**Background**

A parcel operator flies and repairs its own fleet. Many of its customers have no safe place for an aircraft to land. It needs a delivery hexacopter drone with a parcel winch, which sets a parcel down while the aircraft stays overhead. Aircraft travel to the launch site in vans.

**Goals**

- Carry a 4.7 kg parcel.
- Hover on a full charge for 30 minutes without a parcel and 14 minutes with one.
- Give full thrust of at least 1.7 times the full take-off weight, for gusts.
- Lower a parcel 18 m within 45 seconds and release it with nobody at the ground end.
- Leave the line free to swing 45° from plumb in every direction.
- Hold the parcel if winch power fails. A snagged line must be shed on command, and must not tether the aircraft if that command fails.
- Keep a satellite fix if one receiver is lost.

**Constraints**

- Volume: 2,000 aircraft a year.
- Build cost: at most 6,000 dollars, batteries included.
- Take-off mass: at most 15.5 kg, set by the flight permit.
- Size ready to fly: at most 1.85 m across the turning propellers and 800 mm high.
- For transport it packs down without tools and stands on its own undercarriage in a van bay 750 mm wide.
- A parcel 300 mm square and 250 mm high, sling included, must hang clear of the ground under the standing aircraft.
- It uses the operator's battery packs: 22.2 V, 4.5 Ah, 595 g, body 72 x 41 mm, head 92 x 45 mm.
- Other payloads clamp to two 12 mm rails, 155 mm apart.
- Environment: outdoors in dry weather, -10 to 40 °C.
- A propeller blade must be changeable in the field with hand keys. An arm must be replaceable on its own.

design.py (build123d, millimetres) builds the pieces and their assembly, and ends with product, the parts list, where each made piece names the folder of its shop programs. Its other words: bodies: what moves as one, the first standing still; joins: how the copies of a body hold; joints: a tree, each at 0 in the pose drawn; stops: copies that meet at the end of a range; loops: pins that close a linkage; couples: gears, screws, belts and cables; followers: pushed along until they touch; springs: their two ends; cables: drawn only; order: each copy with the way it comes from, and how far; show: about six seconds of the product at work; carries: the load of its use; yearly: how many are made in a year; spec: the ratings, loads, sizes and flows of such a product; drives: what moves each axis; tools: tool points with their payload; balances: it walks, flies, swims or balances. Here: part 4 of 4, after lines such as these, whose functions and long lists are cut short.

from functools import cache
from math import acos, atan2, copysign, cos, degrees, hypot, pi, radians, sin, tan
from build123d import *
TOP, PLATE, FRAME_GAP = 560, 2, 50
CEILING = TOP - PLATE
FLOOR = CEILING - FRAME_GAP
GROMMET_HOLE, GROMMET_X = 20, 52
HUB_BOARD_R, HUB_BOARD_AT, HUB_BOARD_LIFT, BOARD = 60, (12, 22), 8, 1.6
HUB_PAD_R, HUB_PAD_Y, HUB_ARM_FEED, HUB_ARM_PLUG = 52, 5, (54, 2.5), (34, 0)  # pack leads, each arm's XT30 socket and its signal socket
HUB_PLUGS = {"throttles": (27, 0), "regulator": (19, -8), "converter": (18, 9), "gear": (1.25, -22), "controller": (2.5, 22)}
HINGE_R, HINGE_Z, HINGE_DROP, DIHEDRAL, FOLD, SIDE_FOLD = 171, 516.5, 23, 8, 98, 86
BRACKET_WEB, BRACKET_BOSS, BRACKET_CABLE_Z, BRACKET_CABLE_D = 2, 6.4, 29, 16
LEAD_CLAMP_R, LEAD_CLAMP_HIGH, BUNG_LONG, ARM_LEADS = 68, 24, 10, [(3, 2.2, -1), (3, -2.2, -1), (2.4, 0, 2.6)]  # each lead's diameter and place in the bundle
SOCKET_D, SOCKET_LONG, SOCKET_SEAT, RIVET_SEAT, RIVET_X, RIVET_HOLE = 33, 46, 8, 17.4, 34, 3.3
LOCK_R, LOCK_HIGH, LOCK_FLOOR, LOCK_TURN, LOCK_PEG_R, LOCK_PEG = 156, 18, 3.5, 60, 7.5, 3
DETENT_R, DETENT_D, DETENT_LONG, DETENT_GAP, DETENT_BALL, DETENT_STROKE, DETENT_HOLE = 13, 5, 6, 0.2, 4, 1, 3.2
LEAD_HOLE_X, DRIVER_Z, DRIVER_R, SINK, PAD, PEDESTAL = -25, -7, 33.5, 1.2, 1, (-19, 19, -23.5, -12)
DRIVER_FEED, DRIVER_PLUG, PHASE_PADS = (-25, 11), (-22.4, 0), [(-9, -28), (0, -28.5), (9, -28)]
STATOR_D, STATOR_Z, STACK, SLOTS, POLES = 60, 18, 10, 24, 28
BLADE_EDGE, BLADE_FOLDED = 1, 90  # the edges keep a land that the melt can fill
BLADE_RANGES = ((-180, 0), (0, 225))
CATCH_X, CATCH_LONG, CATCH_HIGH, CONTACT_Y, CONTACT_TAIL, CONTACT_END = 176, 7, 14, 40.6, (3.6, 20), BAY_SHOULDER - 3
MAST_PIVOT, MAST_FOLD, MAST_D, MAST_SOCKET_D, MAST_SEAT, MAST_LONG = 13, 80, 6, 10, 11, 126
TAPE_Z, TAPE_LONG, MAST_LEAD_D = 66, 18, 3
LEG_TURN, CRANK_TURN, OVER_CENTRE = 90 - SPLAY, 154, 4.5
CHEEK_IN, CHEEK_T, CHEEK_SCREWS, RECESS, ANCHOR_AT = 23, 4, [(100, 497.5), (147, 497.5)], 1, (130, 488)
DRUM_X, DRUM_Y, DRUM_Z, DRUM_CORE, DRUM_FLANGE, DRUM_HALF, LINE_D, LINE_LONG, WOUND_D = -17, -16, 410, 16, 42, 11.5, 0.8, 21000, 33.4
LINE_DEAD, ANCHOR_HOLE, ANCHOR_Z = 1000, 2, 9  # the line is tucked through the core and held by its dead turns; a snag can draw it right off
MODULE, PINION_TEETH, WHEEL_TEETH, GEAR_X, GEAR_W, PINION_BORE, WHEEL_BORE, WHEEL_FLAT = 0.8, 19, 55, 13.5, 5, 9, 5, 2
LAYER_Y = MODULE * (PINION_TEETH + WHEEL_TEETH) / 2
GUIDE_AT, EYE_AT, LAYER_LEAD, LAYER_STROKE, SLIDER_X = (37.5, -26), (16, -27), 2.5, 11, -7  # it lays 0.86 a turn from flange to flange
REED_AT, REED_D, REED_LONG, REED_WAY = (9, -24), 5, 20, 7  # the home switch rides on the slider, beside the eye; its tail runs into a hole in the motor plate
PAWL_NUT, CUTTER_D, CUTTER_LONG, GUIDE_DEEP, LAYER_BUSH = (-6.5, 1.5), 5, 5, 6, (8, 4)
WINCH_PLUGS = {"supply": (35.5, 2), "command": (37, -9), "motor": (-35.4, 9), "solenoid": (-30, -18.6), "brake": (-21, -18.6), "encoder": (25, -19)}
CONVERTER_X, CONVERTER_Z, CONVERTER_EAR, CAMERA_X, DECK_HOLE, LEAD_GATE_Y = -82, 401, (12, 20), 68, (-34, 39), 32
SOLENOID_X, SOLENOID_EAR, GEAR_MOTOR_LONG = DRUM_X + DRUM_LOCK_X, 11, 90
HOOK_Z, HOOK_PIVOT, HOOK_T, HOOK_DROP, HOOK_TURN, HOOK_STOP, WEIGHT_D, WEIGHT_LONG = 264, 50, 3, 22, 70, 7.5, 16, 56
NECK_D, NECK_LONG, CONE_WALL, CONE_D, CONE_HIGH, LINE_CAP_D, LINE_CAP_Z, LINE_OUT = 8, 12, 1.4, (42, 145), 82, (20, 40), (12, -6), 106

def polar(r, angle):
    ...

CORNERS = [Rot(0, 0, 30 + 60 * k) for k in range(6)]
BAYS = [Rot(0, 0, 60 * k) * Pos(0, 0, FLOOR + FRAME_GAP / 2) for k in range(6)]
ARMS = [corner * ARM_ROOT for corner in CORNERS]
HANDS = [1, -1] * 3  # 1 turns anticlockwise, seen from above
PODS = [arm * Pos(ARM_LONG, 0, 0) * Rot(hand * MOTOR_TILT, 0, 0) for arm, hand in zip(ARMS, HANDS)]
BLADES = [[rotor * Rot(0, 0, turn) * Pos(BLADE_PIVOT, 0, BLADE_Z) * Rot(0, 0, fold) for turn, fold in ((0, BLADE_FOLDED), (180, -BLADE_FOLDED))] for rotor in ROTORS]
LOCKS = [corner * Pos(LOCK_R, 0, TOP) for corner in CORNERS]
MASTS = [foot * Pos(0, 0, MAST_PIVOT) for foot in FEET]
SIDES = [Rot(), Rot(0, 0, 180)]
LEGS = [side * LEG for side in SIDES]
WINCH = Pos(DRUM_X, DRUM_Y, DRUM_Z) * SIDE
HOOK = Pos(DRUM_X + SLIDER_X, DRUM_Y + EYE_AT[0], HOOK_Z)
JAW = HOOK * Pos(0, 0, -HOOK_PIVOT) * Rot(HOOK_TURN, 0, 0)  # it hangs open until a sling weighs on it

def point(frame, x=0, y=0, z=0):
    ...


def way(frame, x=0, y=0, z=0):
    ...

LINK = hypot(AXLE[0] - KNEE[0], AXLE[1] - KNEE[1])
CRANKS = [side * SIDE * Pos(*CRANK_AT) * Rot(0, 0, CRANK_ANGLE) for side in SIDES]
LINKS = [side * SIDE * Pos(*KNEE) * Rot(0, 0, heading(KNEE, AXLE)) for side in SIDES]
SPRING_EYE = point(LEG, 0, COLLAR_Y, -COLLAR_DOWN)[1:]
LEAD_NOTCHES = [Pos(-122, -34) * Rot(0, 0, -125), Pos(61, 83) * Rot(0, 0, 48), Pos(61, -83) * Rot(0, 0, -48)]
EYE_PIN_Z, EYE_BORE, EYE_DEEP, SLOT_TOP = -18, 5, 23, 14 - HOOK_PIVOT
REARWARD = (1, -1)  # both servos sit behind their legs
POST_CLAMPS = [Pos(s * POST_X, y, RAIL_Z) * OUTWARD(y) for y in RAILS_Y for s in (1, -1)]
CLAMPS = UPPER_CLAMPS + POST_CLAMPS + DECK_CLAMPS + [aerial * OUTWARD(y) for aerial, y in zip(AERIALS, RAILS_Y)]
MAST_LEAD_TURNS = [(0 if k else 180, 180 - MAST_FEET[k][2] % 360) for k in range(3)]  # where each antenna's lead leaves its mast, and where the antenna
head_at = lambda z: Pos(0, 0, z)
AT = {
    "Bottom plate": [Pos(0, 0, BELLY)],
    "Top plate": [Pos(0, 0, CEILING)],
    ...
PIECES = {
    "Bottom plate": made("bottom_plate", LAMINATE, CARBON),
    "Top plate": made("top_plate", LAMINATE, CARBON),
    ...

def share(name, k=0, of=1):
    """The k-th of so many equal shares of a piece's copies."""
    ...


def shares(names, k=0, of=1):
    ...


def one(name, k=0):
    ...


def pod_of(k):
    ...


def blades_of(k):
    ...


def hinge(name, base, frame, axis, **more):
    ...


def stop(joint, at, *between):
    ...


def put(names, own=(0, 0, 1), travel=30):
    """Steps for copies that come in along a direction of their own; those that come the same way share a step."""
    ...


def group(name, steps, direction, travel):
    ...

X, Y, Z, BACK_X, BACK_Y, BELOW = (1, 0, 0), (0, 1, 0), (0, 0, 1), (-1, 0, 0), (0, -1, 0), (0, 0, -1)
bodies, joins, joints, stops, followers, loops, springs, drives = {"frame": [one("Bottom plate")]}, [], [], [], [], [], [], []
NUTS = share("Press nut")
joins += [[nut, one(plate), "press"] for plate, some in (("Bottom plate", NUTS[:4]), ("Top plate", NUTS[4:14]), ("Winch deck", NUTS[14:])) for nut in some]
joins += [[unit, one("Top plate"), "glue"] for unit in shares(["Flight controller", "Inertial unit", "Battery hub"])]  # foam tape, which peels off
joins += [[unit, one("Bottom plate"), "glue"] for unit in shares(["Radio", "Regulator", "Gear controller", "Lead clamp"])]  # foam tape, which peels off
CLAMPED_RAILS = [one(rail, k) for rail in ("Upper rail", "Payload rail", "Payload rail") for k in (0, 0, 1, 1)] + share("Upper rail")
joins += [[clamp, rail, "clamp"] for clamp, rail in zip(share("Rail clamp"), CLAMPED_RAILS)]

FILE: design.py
joins += [[cap, rail, "press"] for cap, rail in zip(share("Rail cap"), share("Upper rail") + CLAMPED_RAILS[4:8])]  # rubber, stretched on by hand

# ---------------------------------------------------------------- Arms, rotors and blades
for k in range(6):
    arm, lock, detent, rotor = f"arm {k + 1}", f"lock {k + 1}", f"detent {k + 1}", f"rotor {k + 1}"
    bodies[lock], bodies[detent] = shares(["Arm lock", "Lock detent"], k, 6), [one("Detent ball", k)]
    bodies[arm] = [pod_of(k), *shares(["Arm socket", "Arm tube", "Lead bung", "Socket rivet", "Pod rivet", "Pod screw", "Pod nut", "Lamp lens", "Driver board", "Thermal pad", "Heat sink",
                                       "Sink screw", "Motor base", "Motor screw", "Stator", "Motor bearing outer", "Bearing wave washer"], k, 6)]
    bodies[rotor] = shares(["Bell cap", "Rotor ring", "Magnet ring", "Motor shaft", "Motor bearing inner", "Shaft washer", "Shaft screw", "Propeller hub", "Hub screw",
                            "Bearing spacer", "Blade sleeve", "Blade washer", "Blade wave washer", "Hub strap", "Blade screw"], k, 6)
    joins += [[one(a, k), one(b, k), how] for a, b, how in (("Battery contact", "Battery bay", "snap"), ("Battery", "Battery bay", "snap"), ("Arm tube", "Arm socket", "glue"), ("Lead bung", "Arm tube", "press"),
              ("Stator", "Motor base", "glue"), ("Magnet ring", "Rotor ring", "glue"), ("Rotor ring", "Bell cap", "glue"), ("Motor shaft", "Bell cap", "press"), ("Lock detent", "Arm lock", "glue"))]
    joins += [[one("Thermal pad", k), one("Heat sink", k), "glue"]]  # it clings by its own tack
    joins += [[pod_of(k), one("Arm tube", k), "clamp"], [one("Lamp lens", k), pod_of(k), "glue"]]
    joins += [[one("Motor bearing outer", 2 * k), one("Motor base", k), "press"]] + [[ring, one("Motor shaft", k), "press"] for ring in share("Motor bearing inner", k, 6)]
    over_leg = k % 3 == 1  # the side arms rest on the fitted legs; they fold as far as the others once the legs are unclamped
    fold = SIDE_FOLD if over_leg else FOLD
    joints += [hinge(lock, "frame", LOCKS[k], Z, range=[0, LOCK_TURN], holds_by=[one("Lock washer", k), one("Arm lock", k)]),
               hinge(arm, "frame", CORNERS[k] * Pos(HINGE_R, 0, HINGE_Z), Y, range=[0, fold], after={lock: LOCK_TURN}, lifted=True, holds_by=[one("Arm lock", k), one("Arm socket", k)]),
               hinge(rotor, arm, PODS[k] * head_at(STATOR_Z), (0, 0, HANDS[k]))]
    stops += [stop(lock, at, one("Arm lock", k), one("Top plate")) for at in (0, LOCK_TURN)]
    joints += [{"name": detent, "type": "slide", "on": lock, "moves": detent, "at": point(AT["Detent ball"][k]), "axis": Z, "range": [0, DETENT_STROKE]}]
    stops += [stop(detent, at, one("Detent ball", k), one("Lock detent", k)) for at in (0, DETENT_STROKE)]
    followers += [{"joint": detent, "between": [one("Detent ball", k), one("Top plate")], "toward": -1}]
    stops += [stop(arm, 0, one("Arm socket", k), one("Top plate")),
              stop(arm, fold, pod_of(k), one("Leg tube", k // 3)) if over_leg else stop(arm, fold, one("Arm socket", k), one("Bottom plate"))]
    drives += [{"joint": rotor, "by": [one("Stator", k), one("Magnet ring", k)], "rated": 0.65, "peak": 1.3, "speed": 5400 * 6}]  # 130 rpm a volt on 44.4 V, less the windings' drop at 18 A
    for i, copy in enumerate(blades_of(k)):
        name = f"blade {k + 1}{'ab'[i]}"
        low, high = BLADE_RANGES[i] if HANDS[k] > 0 else [-v for v in BLADE_RANGES[1 - i][::-1]]
        bodies[name] = [copy]
        joints += [hinge(name, rotor, BLADES[k][i], Z, range=[low, high], holds_by=[share("Blade washer", k, 6)[2 + i], copy])]

# ---------------------------------------------------------------- Masts
for k in range(3):
    mast = f"mast {k + 1}"
    bodies[mast] = shares(["Mast socket", "Mast", "Antenna seat", "Satellite antenna"], k, 3)
    joins += [[a, b, "glue"] for a, b in zip(bodies[mast], bodies[mast][1:])]  # the antenna sits on foam tape
    bodies[mast] += [one("Mast tape", k)]
    joins += [[one("Mast tape", k), one("Mast", k), "glue"]]
    joints += [hinge(mast, "frame", MASTS[k], Y, range=[0, MAST_FOLD], holds_by=[one("Mast foot", k), one("Mast socket", k)])]  # about a quarter turn: it stops before the antenna meets the body
    stops += [stop(mast, at, one("Mast socket", k), one("Mast foot", k)) for at in (0, MAST_FOLD)]

# ---------------------------------------------------------------- Legs
for k in range(2):
    leg, crank, link = f"leg {k + 1}", f"retract crank {k + 1}", f"retract link {k + 1}"
    bodies[leg] = shares(["Leg socket", "Link axle", "Leg screw", "Leg nut", "Leg tube", "Spring collar", "Collar screw", "Collar nut", "Skid tee", "Tee wing screw", "Tee nut",
                          "Skid", "Skid pad"], k, 2) + share("Knee screw", 2 * k + 1, 4)
    bodies[crank] = shares(["Drive crank", "Servo output", "Idler crank", "Crank bridge", "Bridge screw", "Idler bush"], k, 2) + share("Knee screw", 2 * k, 4)
    joins += [[one(a, k), one(b, k), how] for a, b, how in (("Leg socket", "Leg tube", "clamp"), ("Spring collar", "Leg tube", "clamp"), ("Skid tee", "Leg tube", "clamp"),
              ("Skid", "Skid tee", "glue"), ("Link axle", "Leg socket", "glue"), ("Servo bush", "Servo cheek", "press"), ("Idler bush", "Idler crank", "press"))]
    joins += [[foot, one("Skid", k), "press"] for foot in share("Skid pad", k, 2)]
    joints += [hinge(crank, "frame", CRANKS[k], Z, range=[0, CRANK_TURN], lifted=True), hinge(leg, "frame", LEGS[k], X, range=[-0.5, LEG_TURN], lifted=True)]
    stops += [stop(crank, 0, one("Crank bridge", k), one("Leg socket", k))]
    for letter, copy in zip("ab", share("Retract link", k, 2)):
        bodies[link + letter] = [copy]
        joints += [hinge(link + letter, crank, LINKS[k], Z)]
        loops += [{"between": [link + letter, leg], "at": point(LINKS[k], LINK), "axis": way(LINKS[k], *Z)}]
    springs += [{"copy": one("Leg spring", k), "from": ["frame", point(SIDES[k], 0, *ANCHOR_AT)], "to": [leg, point(SIDES[k], 0, *SPRING_EYE)]}]  # it helps to lift, and keeps the lowered leg's crank on its stop in the air
    drives += [{"joint": crank, "by": [one("Retract servo", k), one("Servo output", k)], "rated": 1.1, "peak": 3.2, "speed": 60}]

# ---------------------------------------------------------------- Winch
bodies["drum"] = shares(["Winch drum", "Winch motor shaft", "Drum set screw", "Wound line", "Drum bearing inner", "End bearing inner", "Encoder magnet", "Drum pinion"])
bodies["layer screw"] = shares(["Reversing screw", "Layer wheel"])
bodies["slider"], bodies["drum lock"], bodies["hook"] = shares(["Line slider", "Line cutter", "Home switch"]), share("Solenoid pin"), shares(["Parcel hook", "Tail weight", "Tail pin"])
bodies["weight"] = shares(["Hook weight", "Hook pin", "Hook cone", "Line cap", "Home magnet"])
joins += [[one(a), one(b), how] for a, b, how in (
    ("End bearing outer", "End plate", "press"), ("Drum bearing inner", "Winch drum", "press"), ("End bearing inner", "Winch drum", "glue"),
    ("Drum pinion", "Winch drum", "press"), ("Encoder magnet", "Winch drum", "glue"), ("Wound line", "Winch drum", "linked"), ("Layer wheel", "Reversing screw", "glue"),
    ("Guide rod", "Motor plate", "press"), ("Layer bush", "Motor plate", "press"), ("Camera damper", "Winch deck", "glue"), ("Camera", "Camera damper", "glue"),
    ("Hook cone", "Hook weight", "glue"), ("Line cap", "Hook weight", "glue"), ("Home magnet", "Line cap", "glue"), ("Home switch", "Line slider", "press"))]
joins += [[one("Layer bush", 1), one("End plate"), "press"], *[[pin, one("Hook weight"), "press"] for pin in share("Hook pin")]]
joins += [[one("Line cutter"), one("Line slider"), "press"], *[[one("Tail pin"), copy, "press"] for copy in shares(["Parcel hook", "Tail weight"])]]
LOCK_STROKE, LINE_RATIO, SLIDER_RANGE = 5, pi * WOUND_D / 360, [-LAYER_STROKE - SLIDER_X, LAYER_STROKE - SLIDER_X]
joints += [
    {"name": "drum lock", "type": "slide", "on": "frame", "moves": "drum lock", "at": point(AT["Solenoid pin"][0]), "axis": Z, "range": [0, LOCK_STROKE]},
    hinge("drum", "frame", WINCH, BELOW, after={"drum lock": LOCK_STROKE}),  # the motor takes the load off the pin before the solenoid pulls it
    hinge("layer screw", "frame", WINCH * Pos(LAYER_Y, 0), BELOW),
    {"name": "slider", "type": "slide", "on": "frame", "moves": "slider", "at": point(WINCH, *GUIDE_AT, SLIDER_X), "axis": X, "range": SLIDER_RANGE},
    {"name": "line", "type": "cord", "on": "slider", "moves": "weight", "at": point(WINCH, *EYE_AT, SLIDER_X), "axis": BELOW, "range": [-LINE_OUT, LINE_LONG - LINE_DEAD - LINE_OUT], "lifted": True},
    hinge("hook", "weight", JAW, X, range=[-HOOK_TURN, 0], holds_by="load"),
]
stops += [stop("hook", at, one("Parcel hook"), one("Hook pin", 1)) for at in (-HOOK_TURN, 0)]
stops += [stop("drum lock", at, one("Solenoid pin"), one("Lock solenoid")) for at in (0, LOCK_STROKE)]
stops += [stop("slider", at, one("Line slider"), one("Reversing screw")) for at in SLIDER_RANGE]
couples = [
    {"follows": "layer screw", "drive": "drum", "ratio": -PINION_TEETH / WHEEL_TEETH, "between": [one("Layer wheel"), one("Drum pinion")]},
    {"follows": "slider", "drive": "layer screw", "ratio": LAYER_LEAD / 360, "between": [one("Line slider"), one("Reversing screw")], "unit": True},  # one stroke; the slider turns back at each end
    {"follows": "line", "drive": "drum", "ratio": LINE_RATIO, "drum": one("Wound line")},  # on the full drum; the ratio falls as the line runs out
]
drives += [{"joint": "drum", "by": [one("Winch gear motor"), one("Winch motor shaft")], "rated": 0.9, "peak": 1.8, "speed": 380 * 6},
           {"joint": "drum lock", "by": [one("Lock solenoid"), one("Solenoid pin")], "rated": 2, "peak": 5, "speed": 50}]


# ---------------------------------------------------------------- Order of assembly
def arm_steps(k):
    mine = lambda name: share(name, k, 6)
    up = way(PODS[k], *Z)
    lower, upper = zip(mine("Motor bearing outer"), mine("Motor bearing inner"))
    bell = put(mine("Bell cap")) + put(mine("Motor shaft")) + put(mine("Rotor ring"), BELOW) + put(mine("Magnet ring"), BELOW)
    motor = (put(mine("Motor base")) + put(lower, BELOW) + put(mine("Bearing spacer")) + put(mine("Bearing wave washer")) + put(upper) + put(mine("Stator"))
             + group(f"bell {k + 1}", bell, up, 40) + put(mine("Shaft washer")) + put(mine("Shaft screw")))
    sink = put(mine("Heat sink")) + put(mine("Thermal pad"))
    pod = (put(pod_of(k)) + group(f"motor {k + 1}", motor, up, 30) + put(mine("Motor screw")) + put(mine("Lamp lens"), BELOW) + put(mine("Driver board"), BELOW)
           + group(f"sink {k + 1}", sink, way(PODS[k], *BELOW), 30) + put(mine("Sink screw")))
    spar = put(mine("Arm tube")) + put(mine("Lead bung"), BACK_X)
    arm = (put(mine("Arm socket")) + group(f"tube {k + 1}", spar, way(ARMS[k], *X), 50) + put(mine("Socket rivet"))
           + group(f"pod {k + 1}", pod, way(ARMS[k], *X), 50) + put(mine("Pod rivet")) + put(mine("Pod screw")) + put(mine("Pod nut")))
    return group(f"arm {k + 1}", arm, way(CORNERS[k], *X), 60) + put(mine("Arm pivot"), Z, 48)


def propeller_steps(k):
    washers = share("Blade washer", k, 6)
    return (put(one("Propeller hub", k)) + put(share("Hub screw", k, 6)) + put(share("Blade sleeve", k, 6)) + put(share("Blade wave washer", k, 6))
            + put(washers[:2]) + put(blades_of(k)) + put(washers[2:]) + put(one("Hub strap", k)) + put(share("Blade screw", k, 6)))


def retract_steps(k):
    mine = lambda name: share(name, k, 2)
    rear = (0, 0, REARWARD[k])
    yoke = (put(mine("Idler crank")) + put(mine("Idler bush")) + put(mine("Crank bridge"), rear) + put(mine("Drive crank"), rear) + put(mine("Bridge screw"))
            + put(mine("Retract link")) + put(mine("Knee screw")[:2]))
    socket = put(mine("Leg socket")) + put(mine("Link axle"), Z, 45)
    servo_cheek = put(mine("Servo cheek")) + put(mine("Servo bush"), BELOW)
    idler_cheek = put(mine("Idler cheek")) + put(mine("Crank stud"), BELOW) + put(mine("Stud washer")) + put(mine("Crank pivot"))
    unit = (put(mine("Retract block")) + group(f"servo cheek {k + 1}", servo_cheek, X, 30) + put(mine("Cheek screw")[:2]) + put(mine("Servo spacer"))
            + put(mine("Retract servo") + mine("Servo output")) + put(mine("Servo screw"), Z, 45)
            + group(f"yoke {k + 1}", yoke, BACK_X, 60) + group(f"idler cheek {k + 1}", idler_cheek, BACK_X, 30) + put(mine("Cheek screw")[2:])
            + group(f"leg socket {k + 1}", socket, way(SIDES[k], *BACK_Y), 70) + put(mine("Leg pivot"), Z, 60) + put(mine("Knee screw")[2:]))
    return group(f"retract {k + 1}", unit, BELOW, 30) + put(mine("Block screw"), Z, 60)


def leg_steps(k):
    mine = lambda name: share(name, k, 2)
    leg = (put(mine("Skid tee")) + put(mine("Skid"), Z, 320) + put(mine("Skid pad")) + put(mine("Leg tube"), BELOW, 60) + put(mine("Tee wing screw")) + put(mine("Tee nut"))
           + put(mine("Spring collar"), Z, 200))
    return (group(f"leg {k + 1}", leg, way(LEGS[k], *BELOW), 50) + put(mine("Leg screw")) + put(mine("Leg nut")) + put(mine("Leg spring"), Y)
            + put(mine("Anchor washer")) + put(mine("Spring anchor"), Z, 60) + put(mine("Collar screw")) + put(mine("Collar nut")))


def mast_steps(k):
    mine = lambda name: share(name, k, 3)
    foot = put(mine("Mast foot")) + put(mine("Mast socket")) + put(mine("Mast thumb screw")) + put(mine("Mast nut"))
    return group(f"mast {k + 1}", foot, Z, 30) + put(mine("Mast foot screw")) + put(mine("Mast")) + put(mine("Antenna seat")) + put(mine("Satellite antenna")) + [{"put": mine("Mast tape"), "in_place": "wound"}]


def rail_steps():
    clamps, screws = share("Rail clamp"), share("Clamp screw")
    steps = put(share("Rail spacer"), BELOW) + put(clamps[:4], BELOW, 10)
    for k, end in enumerate((X, BACK_X)):
        steps += group(f"upper rail {k + 1}", put(one("Upper rail", k)) + put(clamps[12 + k], end) + put(screws[12 + k]), X, 240)
    steps += put(share("Rail screw")) + put(screws[:4]) + put(share("Link antenna")) + put(share("Rail cap")[:2])  # the rail lines its clamps up before they are screwed fast
    steps += put(share("Post foot"), BELOW) + [{"put": [post], "from": X if place.position.X > 0 else BACK_X, "travel": 30} for post, place in zip(share("Rail post"), POST_CLAMPS)]
    for k in range(2):
        own = [8 + 2 * k, 9 + 2 * k, 4 + 2 * k, 5 + 2 * k]
        rail = put(one("Payload rail", k))
        rail += [{"put": [clamps[i]], "from": X if point(CLAMPS[i])[0] > 0 else BACK_X, "travel": 120} for i in own]
        rail += put([screws[i] for i in own]) + put(share("Rail cap", k + 1, 3))
        steps += group(f"rail {k + 1}", rail, (0, -1 + 2 * k, -0.2), 30)
    return steps + put(share("Post screw"), Z, 60)


def winch_steps():
    drum = (put(share("Winch drum")) + put(share("Drum pinion")) + put(shares(["Drum bearing outer", "Drum bearing inner"]), BELOW)
            + put(share("Encoder magnet")) + [{"put": share("Wound line"), "in_place": "wound"}])  # pinion and bearing are pressed on the bare drum, with its other end on the anvil
    layer = put(shares(["Reversing screw", "Line slider"])) + put(share("Line cutter"), Z, 10) + put(share("Home switch"), BELOW) + put(share("Layer wheel"))
    end = (put(share("End plate")) + put(shares(["End bearing outer", "End bearing inner"]), BELOW) + put(one("Layer bush", 1), BELOW)
           + put(share("Drum encoder")) + put(share("Encoder screw")) + put(share("Brake resistor")) + put(share("Resistor screw")))
    drive = (put(share("Motor plate")) + put(one("Layer bush")) + put(share("Guide rod"))
             + put(shares(["Winch gear motor", "Winch motor shaft"]), BELOW) + put(share("Gearbox screw")) + group("drum", drum, X, 50) + put(share("Drum set screw"))
             + group("level wind", layer, X, 50) + put(share("Tie bar"), Z, 50) + group("end plate", end, X, 20) + put(share("Tie washer")) + put(share("Tie screw")))
    housing = put(share("Winch housing")) + put(share("Converter")) + put(share("Converter screw")) + put(share("Converter nut"))
    winch = (put(share("Winch deck")) + put(NUTS[14:]) + put(one("Grommet", 3)) + put(share("Board spacer", 1, 2)) + put(share("Board screw", 2, 4)) + put(share("Winch board")) + put(share("Board screw", 3, 4))
             + group("winch drive", drive, BELOW, 30) + put(share("Winch screw")) + put(shares(["Lock solenoid", "Solenoid pin"])) + put(share("Solenoid screw"))
             + group("housing", housing, BELOW, 60) + put(share("Cover screw", 2, 3), Z, 60) + put(share("Camera damper")) + put(share("Camera")))
    jaw = put(share("Parcel hook")) + put(share("Tail pin")) + put(share("Tail weight"))
    hook = (put(share("Hook weight")) + group("jaw", jaw, BELOW, 30) + put(share("Hook pin")) + put(share("Hook cone"), Z, 100)
            + group("line cap", put(share("Line cap")) + put(share("Home magnet")), Z, 30))
    return group("winch", winch, BELOW, 60) + put(share("Deck screw")) + group("hook", hook, BELOW, 30)


top = put(share("Top plate")) + put(NUTS[4:14]) + put(share("Grommet")[1:3]) + put(share("Battery hub"))
order = put(share("Bottom plate")) + put(NUTS[:4]) + put(one("Grommet")) + put(shares(["Hinge bracket", "Frame spacer"])) + put(share("Frame screw", 0, 2))
order += put(share("Hinge grommet")) + put(share("Lead clamp"))
order += put(share("Board spacer", 0, 2)) + put(share("Board screw", 0, 4)) + put(share("Distribution board")) + put(share("Board screw", 1, 4))
order += [step for k in range(6) for step in arm_steps(k)]
order += put(share("Battery bay"), X, 80) + put(share("Battery contact"), X, 40) + put(share("Bay screw", 0, 2))
order += put(shares(["Radio", "Regulator", "Gear controller"])) + put(share("Lower cover"), BELOW) + put(share("Cover screw", 1, 3))
order += retract_steps(0) + retract_steps(1) + rail_steps()
order += group("top plate", top, Z, 40) + put(share("Frame screw", 1, 2)) + put(share("Bay screw", 1, 2))
order += [step for k in range(6) for step in group(f"lock {k + 1}", put(one("Arm lock", k)) + put([one("Lock detent", k), one("Detent ball", k)], BELOW), Z, 30)]
order += put(share("Lock washer")) + put(share("Lock screw"))
order += put(shares(["Flight controller", "Inertial unit"])) + put(share("Top cover"), Z, 50) + put(share("Cover screw", 0, 3))
order += [step for k in range(3) for step in mast_steps(k)]
order += leg_steps(0) + leg_steps(1) + winch_steps() + [step for k in range(6) for step in propeller_steps(k)] + put(share("Battery"), X, 130)

# ---------------------------------------------------------------- Cables
# 44.4 V, 108 A peak: three strings of two packs, each pack by two 12 AWG leads to the distribution board; any pack's button switches all of them.
# Rotors: 18 A peak each, through a 30 A fuse, an XT30 plug and two 14 AWG leads to the driver under the motor, which limits the current by its shunt and
#   its heat by a thermistor, and three phase leads; a three-core lead carries throttle and telemetry.
# 12 V, 4 A, of which 1.6 A is used: regulator to the radio with the camera, and by a plug of its own to the flight controller with inertial units, antennas and battery hub.
#   The flight controller also switches the line cutter, 1.6 A more for a second; the cutter's leads part at a plug above the winch deck.
# 7.4 V, 8 A peak: the gear controller, fused and fed from the packs, to the two retract servos. The flight controller commands it by a three-core lead.
# 24 V, 8 A, of which 5.5 A is used at most: fused converter to the winch board, which the flight controller commands by a three-core lead. It drives the gear motor
#   (5.2 A peak), lock solenoid and brake resistor, and reads the encoder, the home switch and, by the motor's current, the pull on the line.
#   Without power a relay shorts the motor, and the pin drops into the drum's ratchet.
# Motors are armed and stopped from the transmitter; there is no stop button on board.
RED_WIRE, BLACK_WIRE, GREY_WIRE, SERVO_WIRE = "red rubber", "black rubber", "grey rubber", "orange plastic"
HUB_TOP, DRIVER_TOP = FLOOR + HUB_BOARD_LIFT + BOARD, DRIVER_Z + BOARD
WORLD = Location()


def through(body, frame, *points):
    return [[body, point(frame, *p)] for p in points]


def cable(d, finish, *runs):
    """Each point is passed in the direction from the one before to the one after."""
    points = [p for run in runs for p in run]
    spots = [Vector(p) for _, p in points]
    legs = [(b - a).normalized() for a, b in zip(spots, spots[1:])]
    ways = [legs[0], *[(a + b).normalized() for a, b in zip(legs, legs[1:])], legs[-1]]
    return {"d": d, "finish": finish, "through": [[body, p, list(w)] for (body, p), w in zip(points, ways)]}


def cores(d, finishes, apart, points):
    """Single cores side by side on the frame."""
    return [cable(d, finish, through("frame", Pos(Vector(apart) * (k - (len(finishes) - 1) / 2)), *points)) for k, finish in enumerate(finishes)]


PAIR, SERVO_LEAD = (RED_WIRE, BLACK_WIRE), (SERVO_WIRE, RED_WIRE, "brown plastic")
cables = []
GATE_Z, CLAMP_Z = FLOOR + BRACKET_CABLE_Z, FLOOR + LEAD_CLAMP_HIGH
LOOP = [(LEAD_CLAMP_R - 4, CLAMP_Z), (LEAD_CLAMP_R + 4, CLAMP_Z), (81, 537), (90, 548), (104, 548), (116, 517), (130, 516), (141, GATE_Z - 3), (LOCK_R - 3, GATE_Z)]  # it pays out as the arm folds
for k in range(6):
    arm = f"arm {k + 1}"
    for (d, y, z), s, finish in zip(ARM_LEADS, (1, -1, 0), (*PAIR, GREY_WIRE)):
        plug = (HUB_ARM_FEED[0], s * HUB_ARM_FEED[1]) if s else HUB_ARM_PLUG
        start = [(*plug, HUB_TOP + 1.5), (*plug, HUB_TOP + 14)] + ([] if s else [(48, 0, CLAMP_Z + 4)])
        end = [(-38, 7.5 * s, -4), (DRIVER_FEED[0], s * DRIVER_FEED[1], DRIVER_TOP + 1.5)] if s else [(-30, 5.5, 2), (*DRIVER_PLUG, DRIVER_TOP + 1.2)]
        cables += [cable(d, finish, through("frame", CORNERS[k], *start, *[(r, y, high + z) for r, high in LOOP]),
                         through(arm, ARMS[k], (SOCKET_SEAT, y, z), (SOCKET_SEAT + BUNG_LONG, y, z), (80, y, z)),
                         through(arm, PODS[k], (-100, y, z), (-52, y, z), *end))]
    for s, finish in zip((1, -1), PAIR):
        z = HUB_TOP - FLOOR - FRAME_GAP / 2
        cables += [cable(3.4, finish, through("frame", BAYS[k], (CONTACT_END, CONTACT_Y, 3 * s - 5), (146, 48, 3 * s - 5), (120, 43, 3 * s - 3), (80, 38.6, 3 * s), (66, 29, 3 * s),
                                              (57, s * HUB_PAD_Y + 12, z + 6 + 2 * s), (HUB_PAD_R, s * HUB_PAD_Y, z + 1.7)))]
    for i, (x, y) in enumerate(PHASE_PADS):
        slack = [(x, y, DRIVER_TOP + 0.5), (1.5 * x + 4, -22, -1.5), (1.5 * x + 5, -8, -1.5), (1.5 * x, -2, 0), (1.5 * x - 5, -8, 2)]  # so that the board is soldered outside the pod, and swings off the motor's screws
        cables += [cable(1.6, "copper", through(arm, PODS[k], *slack, (2 * (i - 1), LEAD_HOLE_X + 4, 3), (2 * (i - 1), LEAD_HOLE_X, 8), (2 * (i - 1), LEAD_HOLE_X, STATOR_Z - 1.6)))]
    cables += [cable(1.5, GREY_WIRE, through("frame", BAYS[k], (CONTACT_END, CONTACT_Y, 7), (146, 47.5, 8), (120, 43, 10), (78, 38.5, 12), (40, 18, 11), (12, 5, 14.5)))]
MAST_LEAD = [(34, 1, 146), (44, 1, 141), (38, 1, 134), (14, 1, 132), (6, 1, 116), (5.2, 0.75, 100), (4.5, 0.5, TAPE_Z + TAPE_LONG + 2), (4.5, 0.5, TAPE_Z - 2), (5.6, 0.25, 48), (9, 0, 32)]  # radius, share of the turn to the front, height
for k, (notch, side) in enumerate(zip(LEAD_NOTCHES, (0, 1, -1))):  # down each mast, and in under the cover
    away, forward = MAST_LEAD_TURNS[k]
    inside = [(42, side * 58, TOP + 8), (27, side * 42, TOP + 10), (15, side * 40, TOP + 10)] if side else [(-70, -20, TOP + 8), (-30, -15, TOP + 10)]
    cables += [cable(MAST_LEAD_D, BLACK_WIRE, through(f"mast {k + 1}", MASTS[k], *[(*polar(r, away + part * (forward - away)), z) for r, part, z in MAST_LEAD]),
                     through("frame", notch * Pos(0, 0, TOP), (27 - 5 * abs(side), -16 * side + 6 * (not side), 22), (22 - 6 * abs(side), -3 * side, 6), (3, 0, 2), (-10, 0, 2.5)), through("frame", WORLD, *inside))]
for s in (1, -1):
    inside = [(76, 46, 500), (86, 37, 500), (82, 28, 500), (74.5, 28, 500)] if s > 0 else [(78, -47, 500), (90, -28, 500), (90, 6, 500), (84, 16, 500), (74.5, 16, 500)]
    cables += cores(1.4, SERVO_LEAD, (0, 0, 1.5), [(61, s * 149.1, 465), (60, s * 159, 474), (56, s * 148, 488), (50, s * 110, 499), (48, s * 68, 503), (48, s * 59, 503), (57, s * 50, 502), *inside])
    cables += [cable(2, BLACK_WIRE, through("frame", WORLD, (109, s * 81, 467), (90, s * 68, 484), (64, s * 69, 502), (53, s * 64, 503), (44, s * 52, 501), (0, s * 36, 496), (-21, s * 18, 496)))]
    cables += [cable(2, BLACK_WIRE, through("frame", WORLD, (-15, s * 40, TOP + 10), (-34, s * 34, TOP + 12), (-42, s * 16, TOP + 13), (-31, s * 5, TOP + 10)))]
winch_plug = lambda name: point(AT["Winch board"][0], *WINCH_PLUGS[name], BOARD + 0.6)

cables += [cable(d, finish, through("frame", WORLD, *points)) for d, finish, points in (
    (4, GREY_WIRE, [(30, 0, TOP + 10), (46, 0, TOP + 6), (GROMMET_X, 0, CEILING - 6), (42, 0, 532), (*HUB_PLUGS["throttles"], HUB_TOP + 2)]),  # throttles and telemetry
    (2.4, GREY_WIRE, [(30, 7, TOP + 10), (46, 5, TOP + 7), (GROMMET_X, 4, CEILING - 4), (36, 5, 540), (6, 5, 534), (0, 5, 518), (0, 5, 503), (8, 18, 497), (17, 28, 499), (25.5, 28, 500)]),  # gear command, three cores
    (2.4, GREY_WIRE, [(-30, 7, TOP + 10), (-44, 6, TOP + 8), (-50, 4, CEILING - 4), (-40, 7, 541), (-10, 6, 533), (-3, 3.5, 518), (-3, 3.5, 503), (-3, 5, 481),
                      (-22, 26, 462), (*DECK_HOLE, 440), (-39, 35, 424), (-56, 32, 419), winch_plug("command")]),  # winch command, three cores
    (2, GREY_WIRE, [(-30, -12, TOP + 10), (-46, -5, TOP + 7), (-GROMMET_X, 0, CEILING), (-42, 0, CEILING - 7), (-23, 0, CEILING - 5)]),  # battery hub
    (2.5, BLACK_WIRE, [(-30, 0, TOP + 10), (-50, 3, TOP + 7), (-55, 3, CEILING - 4), (-40, 3, 538), (-10, 2, 530), (-3, 0, 516), (-4, 0, 504), (-12, 0, 496), (-22, 0, 495.5)]),  # radio
    (3, RED_WIRE, [(*HUB_PLUGS["regulator"], HUB_TOP + 1.5), (7, -4, 522), (2, -3, 516), (3, -3, 504), (12, -10, 498), (26, -16, 499)]),  # regulator, four cores
    (3, BLACK_WIRE, [(10, DRUM_Y + 6, 410), (24, -2, 412), (25, 20, 414), (9, 37, 424), (-18, 42, 421), (-42, 38, 418), (-56, 36, 418), (-70, 38, 417), winch_plug("encoder")]),  # encoder, four cores
    (3, BLACK_WIRE, [(CAMERA_X + 15, -8, 455), (94, -24, 440), (88, -44, 404), (60, -58, 390), (34, -64, 408), (30, -63, 440), (16, -30, 464), (2, -6, 478), (-8, -8, 491), (-22, -10, 495)]),  # camera
)]
cables += cores(1.6, PAIR, (2, 0, 0), [(30, -7, TOP + 10), (45, -6, TOP + 7), (GROMMET_X, -4, CEILING - 4), (38, -5, 542), (14, 14, 542), (*HUB_PLUGS["controller"], 531), (*HUB_PLUGS["controller"], HUB_TOP + 1.5)])  # flight controller
cables += cores(1.6, PAIR, (0, 0, 2), [(25.5, -28, 499), (4, -22, 497), (-10, -14, 496), (-21, -14, 495.5)])  # radio
cables += cores(1.8, PAIR, (2, 0, 0), [(*HUB_PLUGS["gear"], HUB_TOP + 1.5), (0, -19, 529), (-1, -9, 529), (-1.5, -5, 518), (-1, -4.5, 503), (8, 4, 494), (17, 15, 498), (25.5, 15, 500)])  # gear controller
cables += cores(2, ("white plastic", BLACK_WIRE), (0, 1.6, 1.6), [(-100, -52, 416), (-96, -60, 430), (-70, -65, 421), (-44, -64, 420), (-30, -62, 436), (-20, -46, 443), (-18, 0, 443),
                                                                (-24, 28, 448), (-33, 35, 436), (-40, 31, 421), (-56, 28, 417), (-63, 21, 413), winch_plug("supply")])  # 24 V
cables += cores(1.8, PAIR, (2.5, -2, 0), [(*HUB_PLUGS["converter"], HUB_TOP + 1.5), (14, 7, 531), (6, 3, 528), (3, 2, 516), (3, 2, 500), (0, -2, 480), (-24, -36, 462), (-44, -62, 441), (-58, -60, 426), (-64, -53, 416)])
for s, finish in zip((1, -1), PAIR):  # gear motor, solenoid, home switch, brake resistor and line cutter
    x, y, z = winch_plug("motor")
    cables += [cable(2, finish, through("frame", WORLD, (x, y + 2 * (1 - s), z), (x, y + 2 * (1 - s), 411), (x - 4, 5, 405 + 2 * s), (x - 5, DRUM_Y + 11.8 * s, DRUM_Z - 1.5)))]
    x, y, z = winch_plug("solenoid")
    cables += [cable(1.2, finish, through("frame", WORLD, (SOLENOID_X, DRUM_Y + 6, 456 - 4 * s), (-36, 24, 453 - 2 * s), (-37 - s, 39, 440), (-42 - s, 36, 426), (-56, 33, 415 + s),
                                          (x + 8, y - 3, 411 + 1.5 * s), (x + 1.25 * (1 - s), y, z)))]
    x, y, z = winch_plug("encoder")
    cables += [cable(1, finish, through("slider", AT["Line slider"][0] * Pos(0, 0.6 * s), (*REED_AT, PAWL_NUT[1]), (12, REED_AT[1], 5.2), (18, REED_AT[1], 5.4), (25, -22, 2.4), (42, -19, 2.2)),
                     through("frame", WORLD, (-22, 40, 390 + s), (-37, 41, 398 + s), (-50, 32, 413 + s), (-58, 33, 417 + s), (-68, 36, 417 + s), (x + 2 + s / 2, y, z)))]
    x, y, z = winch_plug("brake")
    cables += [cable(1.2, finish, through("frame", AT["Brake resistor"][0], (0, 21 * s, 7), (12, 21 * s, 7)),
                     through("frame", WORLD, (8, 33, 417 + 4 * s), (-20, 34, 416 + s), (-56, 35, 415 + s), (x + 8, y - 2, 413 + s), (x + 1.25 * (1 - s), y, z)))]
    cables += [cable(1, finish, through("slider", AT["Line slider"][0], (EYE_AT[0] + 3, EYE_AT[1] + 5.6, 1.5 + 0.6 * s), (27, -17 + s, 2.2), (42, -15 + s, 2.2)),
                     through("frame", WORLD, (-22, 40, 394 + s), (-30 + s, 45.5, 413), (-33 + s, 43.6, 436), (-16 + s, 30, 461), (2 + 0.7 * s, 7 - 0.7 * s, 481), (3.2 + 0.7 * s, 6 - 0.7 * s, 494),
                             (4.4 + 0.7 * s, 4.4 - 0.8 * s, 503), (4.4 + 0.7 * s, 4.4 - 0.8 * s, 518), (11, 12.5 - s, 527), (29, 12.5 - s, 534), (50, 13 - s, 543),
                             (56, 2.5 - s, 559), (47, 11 - s, TOP + 8), (30, 12 - s, TOP + 10)))]  # up to the flight controller, so that it cuts without winch power
cables += [cable(LINE_D, "white", through("slider", AT["Line slider"][0], (WOUND_D / 2 + 0.5, -3, 0), (EYE_AT[0], EYE_AT[1] + 6, 0), (*EYE_AT, 0)), through("weight", HOOK, (0, 0, 0), (0, 0, EYE_PIN_Z + 1.5)))]

spin = lambda turns: {f"rotor {k + 1}": 360 * turns for k in range(6)}
legs_at = lambda angle: {f"retract crank {k + 1}": angle for k in range(2)}
show = [
    {"move": {"hook": -HOOK_TURN, **{f"blade {k + 1}{letter}": turn for k in range(6) for letter, turn in (("a", -BLADE_FOLDED), ("b", BLADE_FOLDED))}}, "seconds": 1},
    {"move": {**spin(3), **legs_at(CRANK_TURN), "drum lock": LOCK_STROKE}, "seconds": 1.5, "steady": True},
    {"move": {**spin(6), "drum": 480}, "seconds": 1.2, "steady": True},
    {"move": {**spin(7), "hook": 0}, "seconds": 0.4, "steady": True},
    {"move": {**spin(10), "drum": -300}, "seconds": 1.2, "steady": True},
    {"move": {**spin(12), **legs_at(0), "drum lock": 0}, "seconds": 1.2, "steady": True},
]

PARCEL_KG = 4.7
product = {
    "name": "Delivery hexacopter drone with parcel winch",
    "yearly": 2000,
    "pieces": PIECES, "bodies": bodies, "joins": joins, "joints": joints, "stops": stops, "followers": followers, "loops": loops, "couples": couples, "springs": springs,
    "drives": drives, "cables": cables, "order": order, "show": show, "balances": True,
    "tools": [{"on": one("Parcel hook"), "at": point(JAW, 0, 0, -HOOK_DROP), "payload_kg": PARCEL_KG}],
    "carries": [{"on": [one("Parcel hook")], "newtons": round(9.81 * PARCEL_KG)}],
    "spec": {"grams": 10800, "volts": 44.4, "watts": 1100, "run_hours": 0.5, "celsius": [-10, 40], "size": [None, None, 727]},
}
